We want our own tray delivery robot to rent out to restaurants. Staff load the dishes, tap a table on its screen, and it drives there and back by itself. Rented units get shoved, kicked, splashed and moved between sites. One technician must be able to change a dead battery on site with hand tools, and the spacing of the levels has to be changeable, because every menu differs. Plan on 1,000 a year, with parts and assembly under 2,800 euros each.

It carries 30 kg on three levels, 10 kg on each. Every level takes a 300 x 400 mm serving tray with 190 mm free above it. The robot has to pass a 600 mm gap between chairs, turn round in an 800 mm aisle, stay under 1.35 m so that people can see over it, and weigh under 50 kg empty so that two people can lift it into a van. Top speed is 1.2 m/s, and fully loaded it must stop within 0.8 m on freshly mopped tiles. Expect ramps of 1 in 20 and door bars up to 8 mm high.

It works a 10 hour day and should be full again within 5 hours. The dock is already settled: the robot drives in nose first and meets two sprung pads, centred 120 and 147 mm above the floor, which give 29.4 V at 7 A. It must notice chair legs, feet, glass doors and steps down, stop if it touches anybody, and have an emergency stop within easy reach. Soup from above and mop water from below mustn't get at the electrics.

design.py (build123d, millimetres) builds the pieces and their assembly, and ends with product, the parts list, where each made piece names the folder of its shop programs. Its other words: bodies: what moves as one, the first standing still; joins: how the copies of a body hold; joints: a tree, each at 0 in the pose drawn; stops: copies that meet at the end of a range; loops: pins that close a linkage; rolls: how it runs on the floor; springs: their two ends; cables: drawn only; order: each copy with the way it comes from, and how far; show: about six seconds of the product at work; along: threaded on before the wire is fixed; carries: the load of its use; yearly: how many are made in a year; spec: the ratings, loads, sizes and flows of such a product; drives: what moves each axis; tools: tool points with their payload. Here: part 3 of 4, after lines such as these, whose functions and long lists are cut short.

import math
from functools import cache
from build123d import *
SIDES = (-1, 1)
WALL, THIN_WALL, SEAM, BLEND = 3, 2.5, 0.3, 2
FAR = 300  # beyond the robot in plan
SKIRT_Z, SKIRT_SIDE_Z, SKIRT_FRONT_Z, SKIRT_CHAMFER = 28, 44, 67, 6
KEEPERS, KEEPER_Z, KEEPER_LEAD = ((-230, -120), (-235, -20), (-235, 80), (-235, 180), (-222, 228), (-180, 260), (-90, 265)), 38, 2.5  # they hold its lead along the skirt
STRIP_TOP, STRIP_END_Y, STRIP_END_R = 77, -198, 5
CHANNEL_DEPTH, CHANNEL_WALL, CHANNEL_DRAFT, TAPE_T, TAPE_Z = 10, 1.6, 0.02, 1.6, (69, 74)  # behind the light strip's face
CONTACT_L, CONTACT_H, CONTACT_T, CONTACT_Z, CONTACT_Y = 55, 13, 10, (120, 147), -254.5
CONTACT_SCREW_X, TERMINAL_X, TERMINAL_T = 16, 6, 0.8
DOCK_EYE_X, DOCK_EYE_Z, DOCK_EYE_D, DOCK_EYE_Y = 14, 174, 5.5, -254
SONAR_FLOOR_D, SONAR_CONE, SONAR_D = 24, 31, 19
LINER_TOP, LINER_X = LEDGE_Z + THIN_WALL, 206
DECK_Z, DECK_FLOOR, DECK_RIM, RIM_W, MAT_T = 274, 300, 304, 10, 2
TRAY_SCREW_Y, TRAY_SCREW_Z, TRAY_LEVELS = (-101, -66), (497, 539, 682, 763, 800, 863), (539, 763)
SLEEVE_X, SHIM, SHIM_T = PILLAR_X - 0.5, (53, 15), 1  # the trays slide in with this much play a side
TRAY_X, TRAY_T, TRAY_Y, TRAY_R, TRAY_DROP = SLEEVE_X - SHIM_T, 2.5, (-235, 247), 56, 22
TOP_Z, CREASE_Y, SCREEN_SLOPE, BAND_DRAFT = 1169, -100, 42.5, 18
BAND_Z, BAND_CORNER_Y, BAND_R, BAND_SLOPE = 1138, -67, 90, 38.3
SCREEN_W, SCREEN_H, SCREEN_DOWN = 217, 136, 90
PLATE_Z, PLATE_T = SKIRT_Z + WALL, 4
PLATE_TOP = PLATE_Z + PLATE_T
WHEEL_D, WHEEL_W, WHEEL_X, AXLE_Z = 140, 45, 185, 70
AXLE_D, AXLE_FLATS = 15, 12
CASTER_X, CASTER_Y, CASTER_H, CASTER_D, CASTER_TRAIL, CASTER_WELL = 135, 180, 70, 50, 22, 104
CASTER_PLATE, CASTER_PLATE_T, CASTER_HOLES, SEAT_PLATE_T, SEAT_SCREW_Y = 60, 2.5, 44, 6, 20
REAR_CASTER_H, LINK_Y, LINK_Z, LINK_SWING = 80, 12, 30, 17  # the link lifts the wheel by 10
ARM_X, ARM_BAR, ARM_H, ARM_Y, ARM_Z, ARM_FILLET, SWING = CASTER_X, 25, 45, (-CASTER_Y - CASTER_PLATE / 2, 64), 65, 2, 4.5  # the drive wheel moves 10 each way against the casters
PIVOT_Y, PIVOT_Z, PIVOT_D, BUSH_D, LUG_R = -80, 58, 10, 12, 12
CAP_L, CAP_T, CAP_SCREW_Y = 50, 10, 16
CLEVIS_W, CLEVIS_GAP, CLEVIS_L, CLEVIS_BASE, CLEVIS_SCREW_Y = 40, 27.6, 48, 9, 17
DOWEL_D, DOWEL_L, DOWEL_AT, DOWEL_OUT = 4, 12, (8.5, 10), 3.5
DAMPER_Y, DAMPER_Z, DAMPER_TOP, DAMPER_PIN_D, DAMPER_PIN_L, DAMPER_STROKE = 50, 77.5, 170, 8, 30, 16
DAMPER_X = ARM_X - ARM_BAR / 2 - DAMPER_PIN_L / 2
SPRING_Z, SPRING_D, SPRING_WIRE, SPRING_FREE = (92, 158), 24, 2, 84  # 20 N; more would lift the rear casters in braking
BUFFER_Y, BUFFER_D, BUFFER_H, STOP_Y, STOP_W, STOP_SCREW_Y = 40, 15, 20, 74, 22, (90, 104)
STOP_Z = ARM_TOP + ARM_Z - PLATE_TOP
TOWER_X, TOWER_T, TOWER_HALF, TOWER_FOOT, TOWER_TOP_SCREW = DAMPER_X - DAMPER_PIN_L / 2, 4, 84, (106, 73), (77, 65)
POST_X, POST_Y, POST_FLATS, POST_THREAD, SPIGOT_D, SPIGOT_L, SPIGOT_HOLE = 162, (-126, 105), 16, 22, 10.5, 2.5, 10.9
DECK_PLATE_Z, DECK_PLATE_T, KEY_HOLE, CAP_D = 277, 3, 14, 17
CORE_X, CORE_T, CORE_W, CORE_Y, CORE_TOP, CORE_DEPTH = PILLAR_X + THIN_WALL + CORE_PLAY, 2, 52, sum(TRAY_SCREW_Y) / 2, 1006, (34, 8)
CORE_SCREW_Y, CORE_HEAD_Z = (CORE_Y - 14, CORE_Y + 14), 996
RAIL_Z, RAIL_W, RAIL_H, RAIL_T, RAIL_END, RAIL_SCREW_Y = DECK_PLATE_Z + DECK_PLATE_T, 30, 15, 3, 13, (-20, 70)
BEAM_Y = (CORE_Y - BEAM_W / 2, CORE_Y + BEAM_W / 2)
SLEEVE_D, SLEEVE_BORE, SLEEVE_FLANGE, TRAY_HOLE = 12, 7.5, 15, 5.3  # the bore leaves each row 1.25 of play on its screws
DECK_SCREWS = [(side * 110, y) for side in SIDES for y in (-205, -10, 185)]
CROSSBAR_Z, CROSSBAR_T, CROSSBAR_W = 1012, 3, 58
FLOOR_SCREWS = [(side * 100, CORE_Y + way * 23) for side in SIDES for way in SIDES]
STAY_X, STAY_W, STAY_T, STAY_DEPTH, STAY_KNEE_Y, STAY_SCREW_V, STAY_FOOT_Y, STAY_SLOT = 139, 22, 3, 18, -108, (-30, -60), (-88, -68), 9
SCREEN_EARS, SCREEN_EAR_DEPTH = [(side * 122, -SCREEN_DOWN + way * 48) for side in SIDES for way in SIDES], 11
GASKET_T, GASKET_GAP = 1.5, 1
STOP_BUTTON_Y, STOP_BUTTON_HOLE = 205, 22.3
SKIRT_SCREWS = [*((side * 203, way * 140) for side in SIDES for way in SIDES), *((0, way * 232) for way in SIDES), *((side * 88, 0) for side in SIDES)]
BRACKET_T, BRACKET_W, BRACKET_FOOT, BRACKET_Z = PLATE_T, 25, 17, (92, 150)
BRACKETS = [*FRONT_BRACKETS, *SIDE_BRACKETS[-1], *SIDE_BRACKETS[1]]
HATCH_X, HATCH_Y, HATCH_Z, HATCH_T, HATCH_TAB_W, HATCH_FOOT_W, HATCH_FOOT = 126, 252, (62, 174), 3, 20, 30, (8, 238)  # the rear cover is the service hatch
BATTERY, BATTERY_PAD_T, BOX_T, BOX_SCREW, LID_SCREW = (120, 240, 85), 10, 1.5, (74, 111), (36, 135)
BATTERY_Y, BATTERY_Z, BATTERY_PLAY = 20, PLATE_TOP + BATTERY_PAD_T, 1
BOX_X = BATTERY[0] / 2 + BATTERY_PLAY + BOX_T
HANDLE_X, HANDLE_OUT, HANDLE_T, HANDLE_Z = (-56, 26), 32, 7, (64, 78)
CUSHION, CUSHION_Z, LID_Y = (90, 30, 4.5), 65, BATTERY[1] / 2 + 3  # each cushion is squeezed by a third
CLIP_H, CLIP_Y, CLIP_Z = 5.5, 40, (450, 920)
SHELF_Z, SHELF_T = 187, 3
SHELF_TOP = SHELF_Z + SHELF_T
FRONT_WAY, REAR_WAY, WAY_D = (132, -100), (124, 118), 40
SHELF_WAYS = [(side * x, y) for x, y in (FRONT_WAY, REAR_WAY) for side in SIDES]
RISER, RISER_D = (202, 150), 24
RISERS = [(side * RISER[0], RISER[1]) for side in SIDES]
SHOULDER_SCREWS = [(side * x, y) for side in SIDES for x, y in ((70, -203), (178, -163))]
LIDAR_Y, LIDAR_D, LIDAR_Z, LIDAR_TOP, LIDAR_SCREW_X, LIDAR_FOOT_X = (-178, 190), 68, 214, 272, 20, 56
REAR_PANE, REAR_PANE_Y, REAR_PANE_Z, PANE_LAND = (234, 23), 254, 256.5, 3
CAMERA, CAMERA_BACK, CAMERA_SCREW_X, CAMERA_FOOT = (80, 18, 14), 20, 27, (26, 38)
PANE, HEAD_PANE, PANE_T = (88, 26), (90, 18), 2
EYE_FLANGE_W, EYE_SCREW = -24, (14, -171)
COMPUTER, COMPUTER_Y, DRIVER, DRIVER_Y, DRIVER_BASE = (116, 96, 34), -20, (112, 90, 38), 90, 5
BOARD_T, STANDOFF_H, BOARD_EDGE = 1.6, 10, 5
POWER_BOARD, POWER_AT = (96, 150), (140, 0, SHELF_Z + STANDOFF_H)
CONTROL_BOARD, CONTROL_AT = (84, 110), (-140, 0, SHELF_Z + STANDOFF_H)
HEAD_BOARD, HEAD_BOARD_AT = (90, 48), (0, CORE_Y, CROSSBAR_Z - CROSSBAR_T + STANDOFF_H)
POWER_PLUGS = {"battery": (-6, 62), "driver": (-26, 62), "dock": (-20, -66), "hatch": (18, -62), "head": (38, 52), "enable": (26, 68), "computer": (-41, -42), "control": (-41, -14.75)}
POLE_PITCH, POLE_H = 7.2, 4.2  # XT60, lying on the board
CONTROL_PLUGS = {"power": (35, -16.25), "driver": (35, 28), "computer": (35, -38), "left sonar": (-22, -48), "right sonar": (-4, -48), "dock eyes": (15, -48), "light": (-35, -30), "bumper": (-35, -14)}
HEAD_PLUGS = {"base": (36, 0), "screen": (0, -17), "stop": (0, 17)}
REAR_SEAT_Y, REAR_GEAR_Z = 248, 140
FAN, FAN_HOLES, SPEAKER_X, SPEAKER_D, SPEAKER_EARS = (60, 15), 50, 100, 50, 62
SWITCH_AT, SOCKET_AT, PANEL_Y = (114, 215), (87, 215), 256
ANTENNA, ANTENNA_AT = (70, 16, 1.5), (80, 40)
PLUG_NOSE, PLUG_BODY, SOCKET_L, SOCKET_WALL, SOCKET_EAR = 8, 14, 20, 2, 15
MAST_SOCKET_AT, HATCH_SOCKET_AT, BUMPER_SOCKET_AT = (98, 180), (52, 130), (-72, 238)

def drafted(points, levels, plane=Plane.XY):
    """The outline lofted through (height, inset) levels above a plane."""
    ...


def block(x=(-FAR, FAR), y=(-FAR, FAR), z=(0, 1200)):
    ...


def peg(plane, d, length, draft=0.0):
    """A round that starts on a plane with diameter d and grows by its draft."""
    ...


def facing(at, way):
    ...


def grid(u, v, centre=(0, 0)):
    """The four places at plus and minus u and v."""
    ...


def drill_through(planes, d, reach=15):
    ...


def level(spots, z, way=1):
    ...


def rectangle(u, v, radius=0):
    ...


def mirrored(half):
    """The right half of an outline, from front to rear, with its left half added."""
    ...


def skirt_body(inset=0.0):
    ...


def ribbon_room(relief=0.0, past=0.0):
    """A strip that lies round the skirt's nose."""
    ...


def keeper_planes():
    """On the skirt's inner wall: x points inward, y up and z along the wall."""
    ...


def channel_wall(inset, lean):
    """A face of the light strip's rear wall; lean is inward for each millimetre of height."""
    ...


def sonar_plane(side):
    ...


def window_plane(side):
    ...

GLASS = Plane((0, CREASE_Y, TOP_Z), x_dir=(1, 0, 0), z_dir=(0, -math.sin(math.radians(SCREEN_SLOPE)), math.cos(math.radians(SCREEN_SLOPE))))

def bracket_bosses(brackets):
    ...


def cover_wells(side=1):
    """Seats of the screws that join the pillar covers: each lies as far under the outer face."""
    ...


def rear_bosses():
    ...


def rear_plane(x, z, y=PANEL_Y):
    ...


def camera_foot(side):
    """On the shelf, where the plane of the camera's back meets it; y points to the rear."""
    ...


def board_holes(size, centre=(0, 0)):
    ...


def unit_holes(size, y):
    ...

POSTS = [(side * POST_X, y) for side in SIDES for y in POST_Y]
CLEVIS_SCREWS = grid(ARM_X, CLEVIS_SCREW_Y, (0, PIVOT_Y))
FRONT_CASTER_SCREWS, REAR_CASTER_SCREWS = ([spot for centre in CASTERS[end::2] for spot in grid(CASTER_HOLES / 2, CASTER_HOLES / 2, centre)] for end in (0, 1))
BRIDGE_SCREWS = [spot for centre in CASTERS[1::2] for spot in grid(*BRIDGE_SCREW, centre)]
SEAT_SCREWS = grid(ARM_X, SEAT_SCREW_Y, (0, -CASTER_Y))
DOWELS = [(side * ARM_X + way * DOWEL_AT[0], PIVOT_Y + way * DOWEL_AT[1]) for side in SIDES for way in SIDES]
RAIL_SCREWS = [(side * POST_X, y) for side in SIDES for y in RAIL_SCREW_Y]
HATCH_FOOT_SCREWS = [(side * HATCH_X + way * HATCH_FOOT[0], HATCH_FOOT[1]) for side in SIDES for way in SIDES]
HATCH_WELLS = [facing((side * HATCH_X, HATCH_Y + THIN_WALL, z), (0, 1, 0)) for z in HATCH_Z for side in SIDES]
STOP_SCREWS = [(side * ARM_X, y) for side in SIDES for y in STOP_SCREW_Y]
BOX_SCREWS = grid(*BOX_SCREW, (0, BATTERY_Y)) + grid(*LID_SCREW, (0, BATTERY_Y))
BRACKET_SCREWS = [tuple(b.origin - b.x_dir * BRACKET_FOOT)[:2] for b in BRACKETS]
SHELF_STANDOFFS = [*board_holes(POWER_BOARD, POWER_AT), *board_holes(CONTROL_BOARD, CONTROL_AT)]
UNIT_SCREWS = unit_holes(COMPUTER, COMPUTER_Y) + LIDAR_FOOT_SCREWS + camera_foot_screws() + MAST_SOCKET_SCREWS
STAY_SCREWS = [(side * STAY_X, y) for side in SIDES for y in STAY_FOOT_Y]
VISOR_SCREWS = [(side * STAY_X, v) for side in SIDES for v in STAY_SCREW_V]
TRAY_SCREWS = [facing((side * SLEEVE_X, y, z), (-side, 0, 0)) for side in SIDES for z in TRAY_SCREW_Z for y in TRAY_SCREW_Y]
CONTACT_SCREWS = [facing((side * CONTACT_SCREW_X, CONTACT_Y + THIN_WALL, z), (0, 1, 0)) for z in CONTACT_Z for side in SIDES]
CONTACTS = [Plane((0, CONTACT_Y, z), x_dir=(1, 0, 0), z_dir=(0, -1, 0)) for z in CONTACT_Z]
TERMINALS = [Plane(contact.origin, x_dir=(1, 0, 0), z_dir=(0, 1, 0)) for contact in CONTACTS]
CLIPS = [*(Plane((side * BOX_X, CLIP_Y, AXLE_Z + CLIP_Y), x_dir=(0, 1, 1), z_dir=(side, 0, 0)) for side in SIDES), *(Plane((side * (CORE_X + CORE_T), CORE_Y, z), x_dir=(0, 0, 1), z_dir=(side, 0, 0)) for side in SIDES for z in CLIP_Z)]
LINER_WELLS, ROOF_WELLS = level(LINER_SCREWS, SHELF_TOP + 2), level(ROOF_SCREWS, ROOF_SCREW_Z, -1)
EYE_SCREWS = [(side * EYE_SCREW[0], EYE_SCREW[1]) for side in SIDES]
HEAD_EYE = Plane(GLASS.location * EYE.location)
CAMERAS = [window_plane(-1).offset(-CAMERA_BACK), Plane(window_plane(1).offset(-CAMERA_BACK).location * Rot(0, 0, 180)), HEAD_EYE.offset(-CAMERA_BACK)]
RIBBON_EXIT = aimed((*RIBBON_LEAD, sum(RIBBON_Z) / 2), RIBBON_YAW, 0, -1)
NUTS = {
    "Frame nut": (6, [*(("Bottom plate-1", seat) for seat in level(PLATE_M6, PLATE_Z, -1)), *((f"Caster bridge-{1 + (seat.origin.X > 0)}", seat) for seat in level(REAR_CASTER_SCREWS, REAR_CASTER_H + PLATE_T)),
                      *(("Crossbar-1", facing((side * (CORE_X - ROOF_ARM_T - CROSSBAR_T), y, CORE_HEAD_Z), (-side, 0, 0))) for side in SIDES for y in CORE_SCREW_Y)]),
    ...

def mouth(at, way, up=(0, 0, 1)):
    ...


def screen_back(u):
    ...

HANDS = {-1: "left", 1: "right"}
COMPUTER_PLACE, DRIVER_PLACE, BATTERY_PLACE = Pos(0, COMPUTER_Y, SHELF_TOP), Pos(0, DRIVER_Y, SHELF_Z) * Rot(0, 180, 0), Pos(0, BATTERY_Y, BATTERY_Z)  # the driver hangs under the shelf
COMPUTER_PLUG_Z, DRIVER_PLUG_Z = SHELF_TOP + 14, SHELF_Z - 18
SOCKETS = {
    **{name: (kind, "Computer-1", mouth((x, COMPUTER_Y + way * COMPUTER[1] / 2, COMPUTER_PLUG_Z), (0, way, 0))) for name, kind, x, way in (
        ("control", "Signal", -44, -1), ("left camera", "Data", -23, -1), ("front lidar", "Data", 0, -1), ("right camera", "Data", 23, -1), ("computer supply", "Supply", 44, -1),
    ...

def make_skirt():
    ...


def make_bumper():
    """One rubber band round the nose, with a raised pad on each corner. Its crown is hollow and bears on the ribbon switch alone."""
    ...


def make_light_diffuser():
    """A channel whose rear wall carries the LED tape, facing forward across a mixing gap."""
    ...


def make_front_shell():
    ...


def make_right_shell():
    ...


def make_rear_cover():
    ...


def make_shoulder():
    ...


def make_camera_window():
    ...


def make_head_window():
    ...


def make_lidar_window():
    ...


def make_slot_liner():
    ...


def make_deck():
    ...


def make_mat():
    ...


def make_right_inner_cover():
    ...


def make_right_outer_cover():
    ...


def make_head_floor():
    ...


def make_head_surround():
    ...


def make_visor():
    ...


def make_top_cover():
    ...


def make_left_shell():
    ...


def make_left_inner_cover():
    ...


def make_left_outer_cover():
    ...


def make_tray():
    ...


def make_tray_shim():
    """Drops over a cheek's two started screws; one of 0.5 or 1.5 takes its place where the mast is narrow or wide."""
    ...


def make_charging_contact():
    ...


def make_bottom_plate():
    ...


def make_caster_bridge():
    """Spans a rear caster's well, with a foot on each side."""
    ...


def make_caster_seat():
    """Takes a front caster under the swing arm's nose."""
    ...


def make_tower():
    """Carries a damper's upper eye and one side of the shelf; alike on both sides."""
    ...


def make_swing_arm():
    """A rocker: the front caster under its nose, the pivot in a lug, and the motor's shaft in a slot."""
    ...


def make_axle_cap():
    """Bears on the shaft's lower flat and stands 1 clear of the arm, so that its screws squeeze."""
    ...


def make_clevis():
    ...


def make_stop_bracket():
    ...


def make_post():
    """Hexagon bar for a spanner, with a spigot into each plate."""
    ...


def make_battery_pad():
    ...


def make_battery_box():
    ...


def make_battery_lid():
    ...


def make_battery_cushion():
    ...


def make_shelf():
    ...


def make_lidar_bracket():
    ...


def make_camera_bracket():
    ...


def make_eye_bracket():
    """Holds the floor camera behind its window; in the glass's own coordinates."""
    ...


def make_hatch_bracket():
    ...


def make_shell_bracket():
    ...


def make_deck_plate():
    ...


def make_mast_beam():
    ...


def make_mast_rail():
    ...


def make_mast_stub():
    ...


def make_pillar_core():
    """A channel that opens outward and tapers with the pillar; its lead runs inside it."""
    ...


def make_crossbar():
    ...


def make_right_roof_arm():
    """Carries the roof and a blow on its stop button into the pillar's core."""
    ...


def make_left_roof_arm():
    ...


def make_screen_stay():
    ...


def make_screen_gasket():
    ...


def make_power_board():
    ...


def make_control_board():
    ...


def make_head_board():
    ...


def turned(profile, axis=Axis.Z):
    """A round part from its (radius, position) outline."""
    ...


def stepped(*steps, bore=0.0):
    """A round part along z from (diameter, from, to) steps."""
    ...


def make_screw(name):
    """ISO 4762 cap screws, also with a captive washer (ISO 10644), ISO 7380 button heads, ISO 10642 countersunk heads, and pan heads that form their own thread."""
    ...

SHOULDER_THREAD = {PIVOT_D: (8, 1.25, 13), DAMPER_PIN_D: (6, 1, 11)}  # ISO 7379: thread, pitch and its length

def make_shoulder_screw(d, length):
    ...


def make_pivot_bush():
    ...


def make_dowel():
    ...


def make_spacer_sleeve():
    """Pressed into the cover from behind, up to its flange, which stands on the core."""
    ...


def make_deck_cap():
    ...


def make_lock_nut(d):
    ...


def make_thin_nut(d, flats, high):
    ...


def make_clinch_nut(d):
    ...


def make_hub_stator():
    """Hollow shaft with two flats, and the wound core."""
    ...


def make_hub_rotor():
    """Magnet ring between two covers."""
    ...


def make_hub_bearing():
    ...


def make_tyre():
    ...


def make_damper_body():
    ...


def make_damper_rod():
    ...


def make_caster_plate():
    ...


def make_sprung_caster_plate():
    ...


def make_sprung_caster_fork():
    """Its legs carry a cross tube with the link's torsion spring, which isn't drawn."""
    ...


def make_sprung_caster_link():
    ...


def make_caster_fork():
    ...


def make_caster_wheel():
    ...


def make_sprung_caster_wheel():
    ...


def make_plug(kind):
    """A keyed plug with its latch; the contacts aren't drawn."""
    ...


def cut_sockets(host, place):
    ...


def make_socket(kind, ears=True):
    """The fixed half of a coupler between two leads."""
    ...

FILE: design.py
def make_battery():
    rear = BATTERY[1] / 2
    loop = rectangle(HANDLE_X, (rear - 20, rear + HANDLE_OUT), 12)
    with BuildPart() as battery:
        Box(*BATTERY, align=(Align.CENTER, Align.CENTER, Align.MIN))
        fillet(battery.edges(), 4)
        add(drafted(loop, [(z, 0) for z in HANDLE_Z]) - drafted(loop, [(z, HANDLE_T) for z in HANDLE_Z]))  # to draw it out by
        cut_sockets("Battery-1", BATTERY_PLACE)
    return battery.part


def finned_unit(size, base, hole, host, place):
    """A case with a finned lid on a flanged base."""
    with BuildPart() as unit:
        Box(size[0] + 18, size[1], base, align=(Align.CENTER, Align.CENTER, Align.MIN))
        Box(size[0] - 2, *size[1:], align=(Align.CENTER, Align.CENTER, Align.MIN))
        with Locations((0, 0, size[2])), GridLocations(9, 1, 11, 1):
            Box(5, size[1], 12, mode=Mode.SUBTRACT)
        drill_through(level(unit_holes(size, 0), 0), hole, base)
        cut_sockets(host, place)
    return unit.part


def make_computer():
    return finned_unit(COMPUTER, 2, 4.8, "Computer-1", COMPUTER_PLACE)


def make_servo_driver():
    return finned_unit(DRIVER, DRIVER_BASE, 4, "Servo driver-1", DRIVER_PLACE)


def make_lidar():
    r, high = LIDAR_D / 2, LIDAR_TOP - LIDAR_Z
    with BuildPart() as lidar:
        add(turned([(0, 0), (r, 0), (r, high - 26), (r - 2, high - 25), (r - 4, high - 6), (r - 2, high - 5), (r - 2, high, 2), (0, high)]))
        for mouth in level([(side * LIDAR_SCREW_X, 0) for side in SIDES], 0):
            add(peg(mouth, 3, 8), mode=Mode.SUBTRACT)
    return lidar.part


def make_depth_camera():
    with BuildPart() as camera:
        with BuildSketch():
            RectangleRounded(*CAMERA[:2], 5)
        extrude(amount=CAMERA[2])
        for mouth in level([(side * CAMERA_SCREW_X, 0) for side in SIDES], 0):
            add(peg(mouth, 3, 8), mode=Mode.SUBTRACT)
        for x, d in ((-31, 6), (-18, 8), (3, 9), (31, 8)):  # lenses and projector
            add(peg(Plane((x, 0, CAMERA[2] - 1.5)), d, 2), mode=Mode.SUBTRACT)
            add(peg(Plane((x, 0, CAMERA[2] - 1.5)), d - 3, 1.5))
    return camera.part


def make_sonar():
    return turned([(0, -22), (SONAR_D / 2 - 0.1, -22), (SONAR_D / 2 - 0.1, -6), (SONAR_D / 2 + 0.7, -THIN_WALL), (SONAR_D / 2, -THIN_WALL), (SONAR_D / 2, 0), (11.5, 0), (11.5, 1.5, 0.7), (8.5, 1.5), (8, 0.5), (7.5, 0.5), (7.5, 1.5), (0, 1.5)])


def make_led_tape():
    with BuildPart() as tape:
        add(channel_wall(CHANNEL_DEPTH - TAPE_T, -CHANNEL_DRAFT) - channel_wall(CHANNEL_DEPTH, -CHANNEL_DRAFT))
        add(block(y=(-FAR, STRIP_END_Y - 1), z=TAPE_Z), mode=Mode.INTERSECT)
    return tape.part


def make_bumper_switch():
    """A ribbon that closes wherever the bumper over it is pressed."""
    with BuildPart() as ribbon:
        add(ribbon_room() - skirt_body())
    return ribbon.part


def make_touchscreen():
    with BuildPart() as screen:
        with Locations((0, -SCREEN_DOWN)):
            Box(SCREEN_W, SCREEN_H, 10, align=(Align.CENTER, Align.CENTER, Align.MAX))
        with Locations((0, -SCREEN_DOWN, -WALL - GASKET_GAP)):
            Box(SCREEN_W + 14, SCREEN_H + 14, 12, align=(Align.CENTER, Align.CENTER, Align.MAX))
        with Locations(*[(*ear, -SCREEN_EAR_DEPTH - 0.75) for ear in SCREEN_EARS]):
            Box(14, 12, 1.5)
        drill_through(level(SCREEN_EARS, -SCREEN_EAR_DEPTH), 3.6)
        cut_sockets("Touchscreen-1", GLASS.location)
    return screen.part


def make_fan():
    with BuildPart() as fan:
        with BuildSketch():
            RectangleRounded(FAN[0], FAN[0], 4)
            Circle(28, mode=Mode.SUBTRACT)
            Circle(12)
            with PolarLocations(20, 7):
                Rectangle(18, 5, rotation=20)
            with GridLocations(FAN_HOLES, FAN_HOLES, 2, 2):
                Circle(2.15, mode=Mode.SUBTRACT)
        extrude(amount=-FAN[1])
    return fan.part


def make_speaker():
    with BuildPart() as speaker:
        with BuildSketch():
            SlotOverall(SPEAKER_EARS + 10, 12, rotation=90)
            with GridLocations(1, SPEAKER_EARS, 1, 2):
                Circle(2.1, mode=Mode.SUBTRACT)
        extrude(amount=-2)
        add(turned([(0, -22), (15, -22), (15, -12), (SPEAKER_D / 2, -3), (SPEAKER_D / 2, 0), (0, 0)]))
        add(Solid.make_cone(8, 21, 6, Plane.XY.offset(-6)), mode=Mode.SUBTRACT)
    return speaker.part


def make_main_switch():
    with BuildPart() as switch:
        for size, z in (((7.8, 4.8), (-17, -11)), ((19, 12.7), (-11, 0)), ((21, 15), (0, 2)), ((16, 10), (2, 4))):
            add(block(*((-v / 2, v / 2) for v in size), z))
        add(drafted(mirrored([(9, -9), (10, -3), (10, -2.05)]), [(-3, 0), (3, 0)], Plane.XZ))  # its two catches
    return switch.part


def make_charging_socket():
    return turned([(0, -13), (3.25, -13), (3.25, -8), (4, -8), (4, 0), (5, 0), (5, 2), (2.85, 2), (2.85, -9), (1, -9), (1, 1), (0, 1)])

def make_stop_button():
    return turned([(0, -52), (10, -52), (10, -12), (11, -12), (11, 0), (15, 0), (15, 4), (8, 4), (8, 9), (19, 9), (19, 19, 7), (0, 19)])  # IEC 60947-5-1, for a 22.3 hole


def make_grommet(hole, plate):
    r = hole / 2
    return turned([(r - 2.5, -2), (r, -2), (r + 1, 0), (r, 0), (r, plate), (r + 2.5, plate), (r + 2.5, plate + 2, 1), (r - 2.5, plate + 2, 1)])


def make_cable_clip():
    with BuildPart() as clip:
        Box(16, 9, 1.2, align=(Align.CENTER, Align.CENTER, Align.MIN))
        with BuildSketch(Plane.YZ):
            with Locations((0, CLIP_H)):
                Circle(4.6)
                Circle(3.2, mode=Mode.SUBTRACT)
        extrude(amount=3, both=True)
    return clip.part


def make_ring_terminal():
    with BuildPart() as terminal:
        with BuildSketch():
            with Locations((TERMINAL_X / 2, 0)):
                SlotCenterToCenter(TERMINAL_X, 5.5)
            Circle(1.6, mode=Mode.SUBTRACT)
        extrude(amount=TERMINAL_T)
        add(peg(Plane((TERMINAL_X, 0, 0)), 4, 9))
    return terminal.part


def make_antenna():
    with BuildPart() as antenna:
        Box(*ANTENNA, align=(Align.CENTER, Align.CENTER, Align.MIN))
    return antenna.part


# ---------------------------------------------------------------- leads

def lead(d, finish, *spots, first="frame"):
    """A cable through its corners, bent to three diameters' radius and more."""
    spots = [Vector(*spot) for spot in spots]
    ways = [(b - a).normalized() for a, b in zip(spots, spots[1:])]
    marks = [(spots[0], ways[0])]
    for corner, come, go in zip(spots[1:], ways, ways[1:]):
        reach = 3.1 * d * math.tan(math.radians(come.get_angle(go)) / 2) + 0.2
        marks += [(corner - come * reach, come), (corner + go * reach, go)]
    marks.append((spots[-1], ways[-1]))
    marks = [mark for k, mark in enumerate(marks) if k in (0, len(marks) - 1) or min((mark[0] - marks[k - 1][0]).length, (mark[0] - marks[-1][0]).length) > 2]
    return {"d": d, "finish": finish, "through": [["frame" if k else first, [round(v, 1) for v in at], [round(v, 3) for v in way]] for k, (at, way) in enumerate(marks)]}


def plug(board, spot, z):
    """Down from the height z onto a board's socket."""
    x, y = board[0] + spot[0], board[1] + spot[1]
    return (x, y, z), (x, y, board[2] + BOARD_T)


def power(name, z):
    return plug(POWER_AT, POWER_PLUGS[name], z)


def control(name, z):
    return plug(CONTROL_AT, CONTROL_PLUGS[name], z)


def head(name, z):
    return plug(HEAD_BOARD_AT, HEAD_PLUGS[name], z)


def plugged(name, straight, aside=0.0):
    """From so far behind a plug into its tail."""
    at = SOCKETS[name][2]
    return [at.from_local_coords((aside, 0, PLUG_BODY + length)) for length in (straight, 0)]


def wired(name, straight, aside=0.0):
    """From so far behind a coupler's socket into its back."""
    at = SOCKETS[name][2]
    return [at.from_local_coords((aside, 0, -SOCKET_L - length)) for length in (straight, 0)]


def pole(name, k):
    """Out of one pole of a heavy plug at the power board's rear edge, to above the way through the shelf."""
    x, y, z = POWER_AT[0] + POWER_PLUGS[name][0] + k, POWER_AT[1] + POWER_PLUGS[name][1], POWER_AT[2] + BOARD_T + POLE_H
    return (x, y, z), (x, REAR_WAY[1] + k * (name == "driver"), z)


def up_pillar(side):
    """Behind the lidar slot, along the deck's side wall, up inside the pillar's core and into the head."""
    x = CORE_X + CORE_T + CLIP_H
    way = [(165, 211, 205), (*RISER, 225), (*RISER, 310), (216, -35, 322), (216, -74, 334), (196, CORE_Y, 380), (x, CORE_Y, 425), (x, CORE_Y, 1020), (181, -112, 1048), (100, -112, 1048)]
    return [(side * x, y, z) for x, y, z in way]


def behind(plane, *depths):
    return [plane.offset(-depth).origin for depth in depths]


BLACK, RED, GREY = "black rubber", "red rubber", "grey rubber"
CORNERS = ["front left", "rear left", "front right", "rear right"]
POLES = ((RED, POLE_PITCH / 2), (BLACK, -POLE_PITCH / 2))
HATCH_PLUG_Y = SOCKETS["hatch"][2].origin.Y

# Rails
#   24 V pack, 25 Ah, 25 A peak -> battery leads 2.5 mm2 -> power board, 20 A fuse
#   24 V motor rail, 12.5 A rated, 22.5 A peak: 30 A motor relay -> driver leads 2.5 mm2 -> two-channel servo driver; a diode takes braking current back to the pack
#     the controller precharges the rail before it closes the relay, and reads it to find a welded contact
#   24 V logic rail, 2 A, 5 A fuse: main switch -> converters, the driver's logic and, through the stop button, the motor relay's coil and the precharge
#   12 V, 3 A: computer (which feeds lidars, base cameras and speakers), head board and screen, fan, LED tape
#   5 V, 0.5 A and 3.3 V: control board, sonars, dock receivers, bumper
#   29.4 V charge, 7 A from the dock (4 h): contacts, leads 1.5 mm2 and the charge relay, dead until docked; 4 A from the socket. Each inlet has its own blocking diodes, then one 10 A fuse
#     a charger in the socket holds the motor relay off by a transistor of its own, and the controller reads it
#   mean draw 50 W: 37 W standing, and 21 W more while it drives, for 60% of the time; 90% of the pack's 600 Wh lasts 10.8 h
#   minus is tied to the frame at one screw of the power board
# Loads
#   hub motors: servo driver, one lead each with phases, Hall sensors and encoder; they brake electrically, at 1.2 m/s2 (1 s and 0.6 m from full speed)
#   stop button: head board, then the lead down the right pillar. One contact drops the motor relay at once; the other opens the driver's
#     enable input, on which it brakes and then keeps the windings shorted. Neither goes through the controller
#   lidars, base cameras, speakers: computer; floor camera: touchscreen; touchscreen: head board, and the data lead in the left pillar
#   sonars, dock receivers, bumper, LED tape: control board; fan: power board; antennas: the touchscreen's radio
# Mast and rear cover come off at their couplers. A lead of several cores is drawn as one, and the plugs on the boards' sockets are left out
CABLES = [
    *[lead(6, BLACK, (s * (ARM_X - ARM_BAR / 2), 0, AXLE_Z), (s * (BOX_X + CLIP_H), 0, AXLE_Z), (s * (BOX_X + CLIP_H), 70, AXLE_Z + 70), (s * (BOX_X + CLIP_H), 176, 150), *plugged(f"{HANDS[s]} motor", 27), first=f"{HANDS[s]} arm") for s in SIDES],
    *[lead(3.8, colour, *pole("battery", k), (*pole("battery", k)[1][:2], 150), (112 + k, 180 - k, 116), *plugged("battery", 26 - k, -k)) for colour, k in POLES],
    *[lead(3.8, colour, *pole("driver", -k), *plugged("driver power", 45 - k, -k)) for colour, k in POLES],
    lead(3.5, GREY, *power("enable", 220)[::-1], (124, 106, 220), (124, 106, 172), *plugged("enable", 30)),
    *[lead(3, colour, (TERMINAL_X, CONTACT_Y + 9, z), (TERMINAL_X, -200, z), (FRONT_WAY[0] + k, FRONT_WAY[1], z), (FRONT_WAY[0] + k, FRONT_WAY[1], 228), *plug(POWER_AT, (POWER_PLUGS["dock"][0] + k, POWER_PLUGS["dock"][1]), 228)) for colour, z, k in ((BLACK, CONTACT_Z[0], 2), (RED, CONTACT_Z[1], -2))],
    lead(6, BLACK, *power("hatch", 236)[::-1], (124, 128, 236), (124, 128, 166), (124, 205, 140), (86, 222, 90), *plugged("hatch", 26, 3)),
    lead(3.5, GREY, *plugged("speakers", 42)[::-1], (-120, 84, 210), (-120, 124, 210), (-120, 124, 150), (-70, 205, 90), (47, 205, 90), *plugged("hatch", 26, -5)),
    lead(4, BLACK, (SWITCH_AT[0], PANEL_Y - 17, SWITCH_AT[1]), (SWITCH_AT[0], 222, SWITCH_AT[1]), (49, 222, SWITCH_AT[1]), *wired("hatch", 28, -3)),
    lead(4, RED, (SOCKET_AT[0], PANEL_Y - 13, SOCKET_AT[1]), (SOCKET_AT[0], 229.5, SOCKET_AT[1]), (54, 229.5, SOCKET_AT[1]), *wired("hatch", 28, 2)),
    lead(2.5, BLACK, (FAN[0] / 2, HATCH_PLUG_Y, 160), *wired("hatch", 10, -8.5)),
    *[lead(1.6, colour, (s * SPEAKER_X + k, REAR_SEAT_Y - 22, REAR_GEAR_Z), (s * SPEAKER_X + k, 214, REAR_GEAR_Z), (s * SPEAKER_X + k, 214, 168 + s * (2.5 + k)), (HATCH_SOCKET_AT[0] + x + k, 214, 168 + s * (2.5 + k)), *wired("hatch", 18 + s * (2.5 + k), x + k))
      for s, x in ((-1, -6), (1, 7)) for colour, k in ((RED, -1), (BLACK, 1))],
    lead(5, RED, *power("head", 227)[::-1], (104, 84, 227), (101, 118, 218), *wired("mast power", 14)),
    lead(5, RED, *plugged("mast power", 17)[::-1], *up_pillar(1), *head("base", 1048)),
    lead(5, GREY, *plugged("base data", 98)[::-1], *wired("mast data", 20)),
    lead(5, GREY, *plugged("mast data", 17)[::-1], *up_pillar(-1), *plugged("screen data", 26)),
    lead(3, RED, *head("screen", 1045)[::-1], *plugged("screen supply", 15)),
    lead(4, RED, *head("stop", 1124)[::-1], (0, STOP_BUTTON_Y - 10, 1124)),
    lead(4, BLACK, *(CAMERAS[2].from_local_coords((u, 0, CAMERA[2] / 2)) for u in (CAMERA[0] / 2, 60)), GLASS.from_local_coords((62, -150, -48)), *plugged("head camera", 20)),
    *[lead(2, BLACK, (s * ANTENNA_AT[0], ANTENNA_AT[1] - ANTENNA[1] / 2, BAND_Z + 1.2), (s * ANTENNA_AT[0], 15, BAND_Z + 5), (s * ANTENNA_AT[0], -45, BAND_Z + 5), (s * ANTENNA_AT[0], -70, 1080), *behind(screen_back(s * ANTENNA_AT[0]), -34, 0)) for s in SIDES],
    lead(4, GREY, (0, LIDAR_Y[0] + LIDAR_D / 2, 220), (0, -128, 220), *plugged("front lidar", 18)),
    lead(4, GREY, (0, LIDAR_Y[1] - LIDAR_D / 2, 220), (0, 120, 220), *plugged("rear lidar", 30)),
    *[lead(4, BLACK, *behind(camera.shift_origin(camera.from_local_coords((37, 0))), 0, 12), (s * 72, -165, 206), *plugged(f"{HANDS[s]} camera", 44)) for s, camera in zip(SIDES, CAMERAS)],
    lead(4, RED, *power("computer", 230)[::-1], (76, -100, 222), *plugged("computer supply", 18)),
    lead(5, GREY, *power("control", 231)[::-1], *control("power", 231)),
    lead(4, GREY, *control("driver", 222)[::-1], (-130, 110, 222), (-130, 110, DRIVER_PLUG_Z), *plugged("CAN", 28)),
    lead(4, GREY, *control("computer", 222)[::-1], (-76, -100, 214), *plugged("control", 18)),
    *[lead(3, BLACK, *behind(sonar_plane(s), 22, 45), (-138 + s * 4, -108, 160), (-138 + s * 4, -108, 222), *control(f"{HANDS[s]} sonar", 222)) for s in SIDES],
    *[lead(2, GREY, (s * DOCK_EYE_X, DOCK_EYE_Y + 10, DOCK_EYE_Z), (s * DOCK_EYE_X, -200, DOCK_EYE_Z + s * 1.5), (-124 + s * 1.5, -98, 174), (-124 + s * 1.5, -98, 216), *plug(CONTROL_AT, (CONTROL_PLUGS["dock eyes"][0] + s * 1.5, CONTROL_PLUGS["dock eyes"][1]), 216)) for s in SIDES],
    lead(2.5, BLACK, (-206.9, STRIP_END_Y - 1, sum(TAPE_Z) / 2), (-211, -188, sum(TAPE_Z) / 2), (-200, -160, 110), (-185, -100, 140), (-144, -98, 165), (-144, -98, 217), *control("light", 217)),
    lead(KEEPER_LEAD, BLACK, *behind(RIBBON_EXIT, -0.9, 9), *(keeper.from_local_coords((1.3 + KEEPER_LEAD / 2, 0, run)) for keeper in keeper_planes() for run in (10, -10)), (-42, 262, 38.75), *plugged("bumper", 16)),
    lead(KEEPER_LEAD, BLACK, *wired("bumper", 9)[::-1], (-101, 222, 102), (-133, 124, 150), (-133, 124, 231), *control("bumper", 231)),
]

# ---------------------------------------------------------------- fasteners: name -> (standard, seats facing the head)

TURN = Rot(0, 0, 180)
# Screws and bolts that clamp metal to metal go in with medium-strength thread lock
FASTENERS = {
    "Post foot screw": ("ISO7380 M8x20", level(POSTS, PLATE_Z, -1)),
    "Post head screw": ("ISO4762 M8x20", level(POSTS, RAIL_Z + RAIL_T)),
    "Clevis screw": ("ISO7380 M6x16", level(CLEVIS_SCREWS, PLATE_Z, -1)),
    "Cap screw": ("ISO4762 M6x25", level(grid(ARM_X, CAP_SCREW_Y), AXLE_Z - AXLE_FLATS / 2 - CAP_T, -1)),
    "Tower screw": ("ISO7380 M6x12", level(grid(*TOWER_FOOT), PLATE_TOP + TOWER_T)),
    "Bridge screw": ("ISO7380 M6x12", level(BRIDGE_SCREWS, PLATE_TOP + PLATE_T)),
    "Caster screw": ("ISO7380 M6x12", level(FRONT_CASTER_SCREWS, CASTER_H - CASTER_PLATE_T, -1) + level(REAR_CASTER_SCREWS, REAR_CASTER_H - CASTER_PLATE_T, -1)),
    "Seat screw": ("ISO10642 M6x20", level(SEAT_SCREWS, CASTER_H, -1)),
    "Stop bracket screw": ("ISO7380 M4x8", level(STOP_SCREWS, PLATE_TOP + BRACKET_T)),
    "Hatch bracket screw": ("ISO7380 M4x8", level(HATCH_FOOT_SCREWS, PLATE_TOP + HATCH_T)),
    "Battery box screw": ("ISO7380 M4x6", level(BOX_SCREWS, PLATE_TOP + BOX_T)),
    "Shelf screw": ("ISO7380 M4x8", level(grid(*TOWER_TOP_SCREW), SHELF_TOP)),
    "Unit screw": ("ISO7380 M4x8", level(UNIT_SCREWS, SHELF_TOP + 2)),
    "Driver screw": ("ISO7380 M4x8", level(unit_holes(DRIVER, DRIVER_Y), SHELF_TOP)),
    "Lidar screw": ("ISO4762 M3x8", level([(side * LIDAR_SCREW_X, y) for y in LIDAR_Y for side in SIDES], LIDAR_Z - 2, -1)),
    "Camera screw": ("ISO4762 M3x8", [facing(camera.from_local_coords((way * CAMERA_SCREW_X, 0, -2)), -camera.z_dir) for camera in CAMERAS for way in SIDES]),
    "Board screw": ("ISO4762 M3x8", level(SHELF_STANDOFFS, POWER_AT[2] + BOARD_T) + level(board_holes(HEAD_BOARD, HEAD_BOARD_AT), HEAD_BOARD_AT[2] + BOARD_T)),
    "Contact screw": ("ISO4762 M3x8", CONTACT_SCREWS),
    "Terminal screw": ("ISO4762 M3x6", [terminal.offset(TERMINAL_T) for terminal in TERMINALS]),
    "Liner screw": ("ISO7380 M4x8", LINER_WELLS),
    "Shoulder screw": ("TAPPING 2.9x9.5", level(SHOULDER_SCREWS, LINER_TOP)),
    "Rail screw": ("ISO7380 M4x8", level(RAIL_SCREWS, DECK_PLATE_Z, -1)),
    "Deck screw": ("TAPPING 3.5x13", level(DECK_SCREWS, DECK_PLATE_Z, -1)),
    "Pillar cover screw": ("TAPPING 2.9x9.5", cover_wells(-1) + cover_wells(1)),
    "Tray screw": ("ISO10644 M5x16", [seat.offset((SHIM_T + TRAY_T) * (seat.origin.Z in TRAY_LEVELS)) for seat in TRAY_SCREWS]),
    "Crossbar screw": ("ISO7380 M6x16", [facing((side * (CORE_X + CORE_T), y, CORE_HEAD_Z), (side, 0, 0)) for side in SIDES for y in CORE_SCREW_Y]),
    "Head floor screw": ("TAPPING 3.5x13", level(FLOOR_SCREWS, CROSSBAR_Z)),
    "Stay screw": ("ISO7380 M4x8", level(STAY_SCREWS, CROSSBAR_Z + STAY_T)),
    "Visor screw": ("TAPPING 3.5x13", [facing(GLASS.from_local_coords((*spot, -STAY_DEPTH - STAY_T)), -GLASS.z_dir) for spot in VISOR_SCREWS]),
    "Screen screw": ("TAPPING 2.9x9.5", [facing(GLASS.from_local_coords((*spot, -SCREEN_EAR_DEPTH - 1.5)), -GLASS.z_dir) for spot in SCREEN_EARS]),
    "Eye bracket screw": ("TAPPING 3.5x13", [facing(GLASS.from_local_coords((*spot, EYE_FLANGE_W - 2)), -GLASS.z_dir) for spot in EYE_SCREWS]),
    "Roof screw": ("TAPPING 3.5x19", ROOF_WELLS),
    "Shell screw": ("TAPPING 3.5x13", [tip.offset(-BRACKET_T).reverse() for tip in bracket_bosses(BRACKETS)]),
    "Fan screw": ("TAPPING 3.5x25", [tip.offset(-FAN[1]).reverse() for tip in rear_bosses()[:4]]),
    "Speaker screw": ("TAPPING 3.5x13", [tip.offset(-2).reverse() for tip in rear_bosses()[4:8]]),
    "Hatch socket screw": ("TAPPING 3.5x13", [tip.offset(-2).reverse() for tip in rear_bosses()[8:]]),
    "Hatch screw": ("ISO7380 M4x10", HATCH_WELLS),
    "Bracket screw": ("ISO7380 M4x8", level(BRACKET_SCREWS, PLATE_Z, -1)),
    "Skirt screw": ("ISO7380 M4x8", level(SKIRT_SCREWS, SKIRT_Z, -1)),
}


SUNK = {"Pillar cover screw": 50, "Roof screw": 40, "Liner screw": 55, "Post head screw": 20, "Hatch screw": 12}  # how deep they sit in their wells


def screws(name):
    size, seats = FASTENERS[name]
    return copies(make_screw(size), seats)


def copies(piece, places):
    return [(place.location if isinstance(place, Plane) else place) * piece for place in places]


def nuts(name):
    d, seats = NUTS[name]
    return copies(make_clinch_nut(d), [seat for host, seat in seats])


def plugs(kind):
    return copies(make_plug(kind), [at for own, host, at in SOCKETS.values() if own == kind])


def both(x=0, y=0, z=0):
    return [Pos(side * x, y, z) for side in SIDES]


def opposed(x=0, y=0, z=0):
    """Left and right, the left one turned round."""
    return [Pos(-x, y, z) * TURN, Pos(x, y, z)]


def sideways(x, y, z, way=1):
    return [facing((side * x, y, z), (side * way, 0, 0)) for side in SIDES]


if __name__ == "__main__":
    wheels = opposed(WHEEL_X, 0, AXLE_Z)
    assembly = Compound(children=[
        make_bottom_plate(),  # Bottom plate-1
        *nuts("Frame nut"),  # Frame nut
        *nuts("Sheet nut"),  # Sheet nut
        *nuts("Tray nut"),  # Tray nut
        *copies(make_tower(), opposed()),  # Tower
        *copies(make_clevis(), both(ARM_X, PIVOT_Y)),  # Clevis
        *copies(make_dowel(), level(DOWELS, PLATE_TOP - DOWEL_OUT)),  # Clevis dowel
        *copies(make_swing_arm(), both(ARM_X)),  # Swing arm
        *copies(make_pivot_bush(), [facing((side * ARM_X + way * ARM_BAR / 2, PIVOT_Y, PIVOT_Z), (way, 0, 0)) for side in SIDES for way in SIDES]),  # Pivot bush
        *copies(make_shoulder_screw(PIVOT_D, CLEVIS_W), sideways(ARM_X + CLEVIS_W / 2, PIVOT_Y, PIVOT_Z)),  # Pivot bolt
        *copies(make_lock_nut(8), sideways(ARM_X - CLEVIS_W / 2, PIVOT_Y, PIVOT_Z, -1)),  # Pivot nut
        *copies(make_axle_cap(), both(ARM_X, 0, AXLE_Z - AXLE_FLATS / 2)),  # Axle cap
        *copies(make_hub_stator(), wheels),  # Hub motor stator
        *copies(make_hub_rotor(), wheels),  # Hub motor rotor
        *copies(make_hub_bearing(), [wheel * Pos(way * 15.5, 0, 0) for wheel in wheels for way in SIDES]),  # Hub bearing
        *copies(make_tyre(), wheels),  # Tyre
        *copies(make_damper_body(), both(DAMPER_X, DAMPER_Y)),  # Damper body
        *copies(make_damper_rod(), both(DAMPER_X, DAMPER_Y)),  # Damper rod
        *copies(stepped((SPRING_D, 0, SPRING_Z[1] - SPRING_Z[0]), bore=SPRING_D - 2 * SPRING_WIRE), both(DAMPER_X, DAMPER_Y, SPRING_Z[0])),  # Damper spring
        *copies(make_shoulder_screw(DAMPER_PIN_D, DAMPER_PIN_L), sideways(TOWER_X, DAMPER_Y, DAMPER_Z, -1) + sideways(TOWER_X + DAMPER_PIN_L, DAMPER_Y, DAMPER_TOP)),  # Damper bolt
        *copies(make_lock_nut(6), sideways(TOWER_X - TOWER_T, DAMPER_Y, DAMPER_TOP, -1)),  # Damper nut
        *copies(make_stop_bracket(), both(ARM_X)),  # Stop bracket
        *copies(stepped((BUFFER_D, 0, BUFFER_H), (4, -6, 0)), [facing((side * ARM_X, BUFFER_Y, z), (0, 0, way)) for z, way in ((PLATE_TOP, 1), (STOP_Z, -1)) for side in SIDES]),  # Buffer
        *copies(make_caster_seat(), both(CASTER_X, -CASTER_Y, CASTER_H)),  # Caster seat
        *copies(make_caster_plate(), both(CASTER_X, -CASTER_Y)),  # Caster plate
        *copies(make_caster_fork(), both(CASTER_X, -CASTER_Y)),  # Caster fork
        *copies(make_caster_wheel(), both(CASTER_X, -CASTER_Y - CASTER_TRAIL, CASTER_D / 2)),  # Caster wheel
        *copies(make_caster_bridge(), both(CASTER_X, CASTER_Y)),  # Caster bridge
        *copies(make_sprung_caster_plate(), both(CASTER_X, CASTER_Y, REAR_CASTER_H - CASTER_H)),  # Sprung caster plate
        *copies(make_sprung_caster_fork(), both(CASTER_X, CASTER_Y)),  # Sprung caster fork
        *copies(make_sprung_caster_link(), both(CASTER_X, CASTER_Y)),  # Sprung caster link
        *copies(make_sprung_caster_wheel(), both(CASTER_X, CASTER_Y - CASTER_TRAIL, CASTER_D / 2)),  # Sprung caster wheel
        Pos(0, BATTERY_Y, PLATE_TOP) * make_battery_pad(),  # Battery pad-1
        BATTERY_PLACE * make_battery(),  # Battery-1
        Pos(0, BATTERY_Y) * make_battery_box(),  # Battery box-1
        *copies(make_battery_lid(), opposed(0, BATTERY_Y)),  # Battery lid
        *copies(make_battery_cushion(), [Plane((0, BATTERY_Y + way * LID_Y, CUSHION_Z), x_dir=(1, 0, 0), z_dir=(0, -way, 0)) for way in SIDES]),  # Battery cushion
        *copies(make_cable_clip(), CLIPS),  # Cable clip
        *copies(make_post(), level(POSTS, PLATE_TOP)),  # Post
        make_shelf(),  # Shelf-1
        *copies(make_grommet(WAY_D, SHELF_T), level(SHELF_WAYS, SHELF_Z)),  # Shelf grommet
        *copies(stepped((4.2, 0, STANDOFF_H), bore=3), level(SHELF_STANDOFFS, SHELF_Z) + level(board_holes(HEAD_BOARD, HEAD_BOARD_AT), CROSSBAR_Z - CROSSBAR_T)),  # Standoff
        Pos(*POWER_AT) * make_power_board(),  # Power board-1
        Pos(*CONTROL_AT) * make_control_board(),  # Control board-1
        COMPUTER_PLACE * make_computer(),  # Computer-1
        DRIVER_PLACE * make_servo_driver(),  # Servo driver-1
        *copies(make_lidar_bracket(), [Pos(0, y) for y in LIDAR_Y]),  # Lidar bracket
        *copies(make_lidar(), [Pos(0, y, LIDAR_Z) for y in LIDAR_Y]),  # Lidar
        *copies(make_camera_bracket(), [camera_foot(side) for side in SIDES]),  # Camera bracket
        *copies(make_depth_camera(), CAMERAS),  # Depth camera
        make_shoulder(),  # Shoulder-1
        *copies(make_camera_window(), [window_plane(side).offset(-WALL - PANE_T) for side in SIDES]),  # Camera window
        make_slot_liner(),  # Slot liner-1
        make_deck_plate(),  # Deck plate-1
        *copies(make_grommet(RISER_D, DECK_PLATE_T), level(RISERS, DECK_PLATE_Z)),  # Riser grommet
        Pos(0, CORE_Y, RAIL_Z + RAIL_H / 2) * make_mast_beam(),  # Mast beam-1
        *copies(make_mast_rail(), [place * Rot(0, 0, 90) for place in both(POST_X, BEAM_Y[1], RAIL_Z)]),  # Mast rail
        *copies(make_mast_stub(), [place * Rot(0, 0, -90) for place in both(POST_X, BEAM_Y[0], RAIL_Z)]),  # Mast stub
        *copies(make_pillar_core(), opposed(CORE_X, CORE_Y)),  # Pillar core
        make_deck(),  # Deck-1
        *copies(make_deck_cap(), level(POSTS, DECK_FLOOR)),  # Deck cap
        Pos(0, 0, DECK_FLOOR) * make_mat(),  # Mat-1
        make_left_inner_cover(),  # Left inner cover-1
        make_right_inner_cover(),  # Right inner cover-1
        make_left_outer_cover(),  # Left outer cover-1
        make_right_outer_cover(),  # Right outer cover-1
        *copies(make_spacer_sleeve(), TRAY_SCREWS),  # Spacer sleeve
        *copies(make_tray(), [Pos(0, 0, z - TRAY_DROP) for z in TRAY_LEVELS]),  # Tray
        *copies(make_tray_shim(), [mouth((side * TRAY_X, CORE_Y, z), (side, 0, 0)) for side in SIDES for z in TRAY_LEVELS]),  # Tray shim
        make_head_floor(),  # Head floor-1
        make_left_roof_arm(),  # Left roof arm-1
        make_right_roof_arm(),  # Right roof arm-1
        make_crossbar(),  # Crossbar-1
        Pos(*HEAD_BOARD_AT) * make_head_board(),  # Head board-1
        make_head_surround(),  # Head surround-1
        *copies(make_antenna(), both(*ANTENNA_AT, BAND_Z)),  # Antenna
        GLASS.location * make_visor(),  # Visor-1
        GLASS.location * Pos(0, -SCREEN_DOWN, -WALL - GASKET_T) * make_screen_gasket(),  # Screen gasket-1
        GLASS.location * make_touchscreen(),  # Touchscreen-1
        HEAD_EYE.offset(-THIN_WALL - PANE_T).location * make_head_window(),  # Head window-1
        GLASS.location * make_eye_bracket(),  # Eye bracket-1
        *copies(make_screen_stay(), both(STAY_X)),  # Screen stay
        make_top_cover(),  # Top cover-1
        Pos(0, STOP_BUTTON_Y, TOP_Z) * make_stop_button(),  # Stop button-1
        Pos(0, STOP_BUTTON_Y, TOP_Z - WALL - 4) * make_thin_nut(22, 27, 4),  # Stop button nut-1
        *copies(make_shell_bracket(), BRACKETS),  # Shell bracket
        make_front_shell(),  # Front shell-1
        *copies(make_charging_contact(), CONTACTS),  # Charging contact
        *copies(make_ring_terminal(), TERMINALS),  # Ring terminal

        *copies(make_sonar(), [sonar_plane(side) for side in SIDES]),  # Sonar
        *copies(stepped((DOCK_EYE_D - 0.3, 0, 5), (8, -10, 0)), [facing((side * DOCK_EYE_X, DOCK_EYE_Y, DOCK_EYE_Z), (0, -1, 0)) for side in SIDES]),  # Dock receiver
        make_light_diffuser(),  # Light diffuser-1
        make_led_tape(),  # LED tape-1
        make_left_shell(),  # Left shell-1
        make_right_shell(),  # Right shell-1
        *copies(make_hatch_bracket(), both(HATCH_X)),  # Hatch bracket
        make_rear_cover(),  # Rear cover-1
        rear_plane(0, REAR_PANE_Z, REAR_PANE_Y).location * make_lidar_window(),  # Lidar window-1
        rear_plane(0, REAR_GEAR_Z, REAR_SEAT_Y).location * make_fan(),  # Fan-1
        *copies(make_speaker(), [rear_plane(side * SPEAKER_X, REAR_GEAR_Z, REAR_SEAT_Y) for side in SIDES]),  # Speaker
        rear_plane(*SWITCH_AT).location * make_main_switch(),  # Main switch-1
        rear_plane(*SOCKET_AT).location * make_charging_socket(),  # Charging socket-1
        rear_plane(*SOCKET_AT).offset(-6).location * make_thin_nut(8, 13, 4),  # Socket nut-1
        make_skirt(),  # Skirt-1
        make_bumper(),  # Bumper-1
        make_bumper_switch(),  # Bumper switch-1
        SOCKETS["mast data"][2].location * make_socket("Data"),  # Data socket-1
        SOCKETS["mast power"][2].location * make_socket("Mast"),  # Mast socket-1
        SOCKETS["hatch"][2].location * make_socket("Hatch"),  # Hatch socket-1
        SOCKETS["bumper"][2].location * make_socket("Bumper", ears=False),  # Bumper socket-1
        *plugs("Data"),  # Data plug
        *plugs("Signal"),  # Signal plug
        *plugs("Supply"),  # Supply plug
        *plugs("Motor"),  # Motor plug
        *plugs("Power"),  # Power plug
        *plugs("Mast"),  # Mast plug
        *plugs("Hatch"),  # Hatch plug
        *plugs("Bumper"),  # Bumper plug
        *screws("Post foot screw"),  # Post foot screw
        *screws("Post head screw"),  # Post head screw
        *screws("Clevis screw"),  # Clevis screw
        *screws("Cap screw"),  # Cap screw
        *screws("Tower screw"),  # Tower screw
        *screws("Bridge screw"),  # Bridge screw
        *screws("Caster screw"),  # Caster screw
        *screws("Seat screw"),  # Seat screw
        *screws("Stop bracket screw"),  # Stop bracket screw
        *screws("Battery box screw"),  # Battery box screw
        *screws("Shelf screw"),  # Shelf screw
        *screws("Unit screw"),  # Unit screw
        *screws("Lidar screw"),  # Lidar screw
        *screws("Camera screw"),  # Camera screw
        *screws("Board screw"),  # Board screw
        *screws("Contact screw"),  # Contact screw
        *screws("Terminal screw"),  # Terminal screw
        *screws("Liner screw"),  # Liner screw
        *screws("Shoulder screw"),  # Shoulder screw
        *screws("Driver screw"),  # Driver screw
        *screws("Rail screw"),  # Rail screw
        *screws("Deck screw"),  # Deck screw
        *screws("Pillar cover screw"),  # Pillar cover screw
        *screws("Tray screw"),  # Tray screw
        *screws("Crossbar screw"),  # Crossbar screw
        *screws("Head floor screw"),  # Head floor screw
        *screws("Stay screw"),  # Stay screw
        *screws("Visor screw"),  # Visor screw
        *screws("Screen screw"),  # Screen screw
        *screws("Roof screw"),  # Roof screw
        *screws("Shell screw"),  # Shell screw
        *screws("Fan screw"),  # Fan screw
        *screws("Speaker screw"),  # Speaker screw
        *screws("Eye bracket screw"),  # Eye bracket screw
        *screws("Hatch socket screw"),  # Hatch socket screw
        *screws("Hatch bracket screw"),  # Hatch bracket screw
        *screws("Hatch screw"),  # Hatch screw
        *screws("Bracket screw"),  # Bracket screw
        *screws("Skirt screw"),  # Skirt screw
    ])

# ---------------------------------------------------------------- product

UP, DOWN, FRONT, REAR = [0, 0, 1], [0, 0, -1], [0, -1, 0], [0, 1, 0]
SILVER, GLOSS, MATT, ZINC = "#c4c6c8 paint", "#101012 plastic", "#18181a plastic", "zinc steel"
STEEL, MILD_STEEL, ALUMINIUM, BAR = "structural steel S355", "mild steel S235", "aluminium 5052-H32", "aluminium 6061-T6"
MADE = {
    **{name: ("ABS", SILVER) for name in ("Front shell", "Left shell", "Right shell", "Rear cover", "Shoulder", "Deck", "Left inner cover", "Right inner cover", "Left outer cover", "Right outer cover", "Head floor", "Head surround")},
    "Skirt": ("ABS", MATT), "Slot liner": ("ABS", MATT), "Visor": ("PC-ABS", GLOSS), "Top cover": ("PC-ABS", GLOSS),
    "Camera window": ("acrylic", "clear"), "Head window": ("acrylic", "clear"), "Lidar window": ("acrylic", GLOSS),
    "Light diffuser": ("PC", "#38a0ff plastic"),
    "Bumper": ("rubber EPDM", BLACK), "Mat": ("silicone", "#74b8b0 plastic"), "Battery pad": ("rubber EPDM", BLACK), "Screen gasket": ("foam", BLACK), "Battery cushion": ("foam", BLACK),
    **{name: (STEEL, ZINC) for name in ("Bottom plate", "Tower", "Caster bridge", "Stop bracket", "Shell bracket", "Hatch bracket")},
    **{name: (MILD_STEEL, "black paint") for name in ("Mast beam", "Mast rail", "Mast stub", "Pillar core")},
    "Battery box": ("galvanised steel DX51D", ZINC), "Battery lid": ("galvanised steel DX51D", ZINC), "Post": ("free-cutting steel 11SMnPb30", "blackened steel"),
    **{name: (ALUMINIUM, "aluminium") for name in ("Shelf", "Lidar bracket", "Camera bracket", "Eye bracket", "Crossbar", "Screen stay", "Left roof arm", "Right roof arm")},
    "Tray": (ALUMINIUM, "#141416 paint"), "Deck plate": (ALUMINIUM, "black paint"),
    **{name: (BAR, "aluminium") for name in ("Swing arm", "Axle cap", "Clevis")},
    "Charging contact": ("brass C360", "nickel"), "Caster seat": (MILD_STEEL, ZINC), "Tray shim": ("stainless steel 304", "stainless steel"),
    **{name: ("FR4", "green") for name in ("Power board", "Control board", "Head board")},
}
HUB_MOTOR = "servo hub motor 5.5 inch, 24 V 150 W, 5 N m, with 1024-line encoder, 6002 bearings and solid tyre"
DAMPER = f"coil-over damper with rubber-bushed eyes, 92.5 between eyes, 32 stroke, spring 1.1 N/mm, free length {SPRING_FREE}"
PLUG_KINDS = {"Data": ("USB", 4), "Signal": ("4 poles 2 A", 1), "Supply": ("4 poles 5 A", 2), "Motor": ("3 poles 15 A and 8 for signals", 8), "Power": ("2 poles 30 A", 6),
              "Mast": ("6 poles 3 A", 3), "Hatch": ("10 poles 5 A", 4), "Bumper": ("2 poles 1 A", 1)}
CASTER = "swivel plate caster 50 mm, 40 kg, polyurethane tread"
SPRUNG_CASTER = "spring-loaded swivel plate caster 50 mm, 40 kg, polyurethane tread, 10 travel, 180 N preload, 20 N/mm"


def thread(male, d, pitch, start, end, at=(0, 0)):
    return {"male": male, "d": d, "pitch": pitch, "from": [*at, start], "to": [*at, end]}


def bought(name, material, finish, grams, *threads, **more):
    return {"bought": name, "material": material, "finish": finish, "grams": grams, **({"threads": list(threads)} if threads else {}), **more}


def shoulder_screw(d, length, grams):
    size, pitch, end = SHOULDER_THREAD[d]
    return bought(f"shoulder screw ISO 7379 {d} x {length}", "steel", "blackened steel", grams, thread(True, size, pitch, -length, -length - end))


BOUGHT = {
    "Hub motor stator": bought(HUB_MOTOR, "steel", "steel", 1050), "Hub motor rotor": bought(HUB_MOTOR, "aluminium", "dark grey paint", 850),
    "Hub bearing": bought(HUB_MOTOR, "steel", "steel", 30), "Tyre": bought(HUB_MOTOR, "rubber", BLACK, 210),
    "Damper body": bought(DAMPER, "aluminium", "blackened steel", 45), "Damper rod": bought(DAMPER, "steel", "chrome", 35), "Damper spring": bought(DAMPER, "spring steel", "red paint", 32),
    "Caster plate": bought(CASTER, "steel", ZINC, 110), "Caster fork": bought(CASTER, "steel", ZINC, 95), "Caster wheel": bought(CASTER, "polyurethane", "dark grey plastic", 45),
    "Sprung caster plate": bought(SPRUNG_CASTER, "steel", ZINC, 110), "Sprung caster fork": bought(SPRUNG_CASTER, "steel", ZINC, 115),
    "Sprung caster link": bought(SPRUNG_CASTER, "steel", ZINC, 50), "Sprung caster wheel": bought(SPRUNG_CASTER, "polyurethane", "dark grey plastic", 45),
    "Pivot bush": bought("flanged polymer plain bush 10 x 12 x 12", "acetal (POM)", "dark grey plastic", 1),
    "Pivot bolt": shoulder_screw(PIVOT_D, CLEVIS_W, 39), "Damper bolt": shoulder_screw(DAMPER_PIN_D, DAMPER_PIN_L, 19),
    "Pivot nut": {"bought": "ISO7040 M8"}, "Damper nut": {"bought": "ISO7040 M6"}, "Standoff": {"bought": f"STANDOFF M3x{STANDOFF_H}"},
    **{name: {"bought": f"CLINCH M{d}"} for name, (d, seats) in NUTS.items()}, "Clevis dowel": {"bought": f"ISO2338 {DOWEL_D}x{DOWEL_L}"},
    "Cable clip": bought("self-adhesive cable clip for 5 to 6 mm", "PA6", MATT, 0.5), "Ring terminal": bought("crimp ring terminal M3, bent 90 degrees", "copper", "nickel", 0.8),
    "Buffer": bought(f"rubber stop buffer {BUFFER_D} x {BUFFER_H} with M4 stud", "rubber", BLACK, 8, thread(True, 4, 0.7, 0, -6)),
    "Spacer sleeve": bought(f"knurled flanged compression limiter {SLEEVE_D} x {SLEEVE_BORE} x 5", "stainless steel 304", "stainless steel", 3.7),
    "Shelf grommet": bought(f"rubber grommet for a {WAY_D} hole in 3 plate", "rubber", BLACK, 3), "Riser grommet": bought(f"rubber grommet for a {RISER_D} hole in 3 plate", "rubber", BLACK, 2),
    "Deck cap": bought(f"silicone blanking plug for a {KEY_HOLE} hole", "silicone", GREY, 1),
    "Battery": bought("lithium-ion battery pack 24 V 25 Ah with protection board, thermistor and handle", "ABS", "blue plastic", 4200),
    "Computer": bought("navigation computer 12 V 10 W with audio amplifier", "aluminium", "dark grey paint", 420),
    "Servo driver": bought("two-channel servo driver 24 V, 15 A a channel, CAN, with separate logic supply and braking enable input", "aluminium", "black paint", 400, *(thread(False, 4, 0.7, 0, DRIVER_BASE, spot) for spot in unit_holes(DRIVER, 0))),
    "Lidar": bought("2D lidar scanner 5 V 2 W", "PC", GLOSS, 190, *(thread(False, 3, 0.5, 0, 8, (side * LIDAR_SCREW_X, 0)) for side in SIDES)),
    "Depth camera": bought("depth camera 5 V 2 W, USB", "aluminium", GLOSS, 45, *(thread(False, 3, 0.5, 0, 8, (side * CAMERA_SCREW_X, 0)) for side in SIDES)),
    "Sonar": bought("ultrasonic sensor 40 kHz 5 V in a rubber sleeve", "rubber", MATT, 14),
    "Dock receiver": bought("infrared receiver 38 kHz 5 V", "PC", GLOSS, 2),
    "LED tape": bought("COB LED tape 5 mm, 12 V 2 W, blue, self-adhesive", "silicone", "white plastic", 6, flexible=True),
    "Bumper switch": bought("pressure-sensitive ribbon switch 8 x 510, 24 V 0.1 A, with end resistor, self-adhesive, 750 lead with plug", "PVC", MATT, 16),
    **{f"{kind} plug": bought(f"keyed latching plug, {what}", "PA6", MATT, grams) for kind, (what, grams) in PLUG_KINDS.items()},
    **{f"{kind} socket": bought(f"keyed in-line socket, {PLUG_KINDS[kind][0]}", "PA6", MATT, PLUG_KINDS[kind][1]) for kind in ("Data", "Mast", "Hatch", "Bumper")},
    "Touchscreen": bought("10.1 inch touchscreen 12 V 6 W with Wi-Fi and 4G radio", "glass", "#bcd4ee plastic", 620),
    "Antenna": bought("self-adhesive antenna, Wi-Fi and 4G", "PET", MATT, 3),
    "Stop button": bought("emergency stop button 22 mm, latching, two NC contacts 24 V 3 A", "PA6", "red plastic", 45, thread(True, 22, 1, 0, -12)),
    "Stop button nut": bought("panel nut M22 x 1", "PA6", MATT, 2, thread(False, 22, 1, 0, 4)),
    "Fan": bought("fan 60 x 15, 12 V 1 W", "PBT-GF30", MATT, 35), "Speaker": bought("speaker 50 mm, 4 ohm 3 W", "steel", MATT, 55),
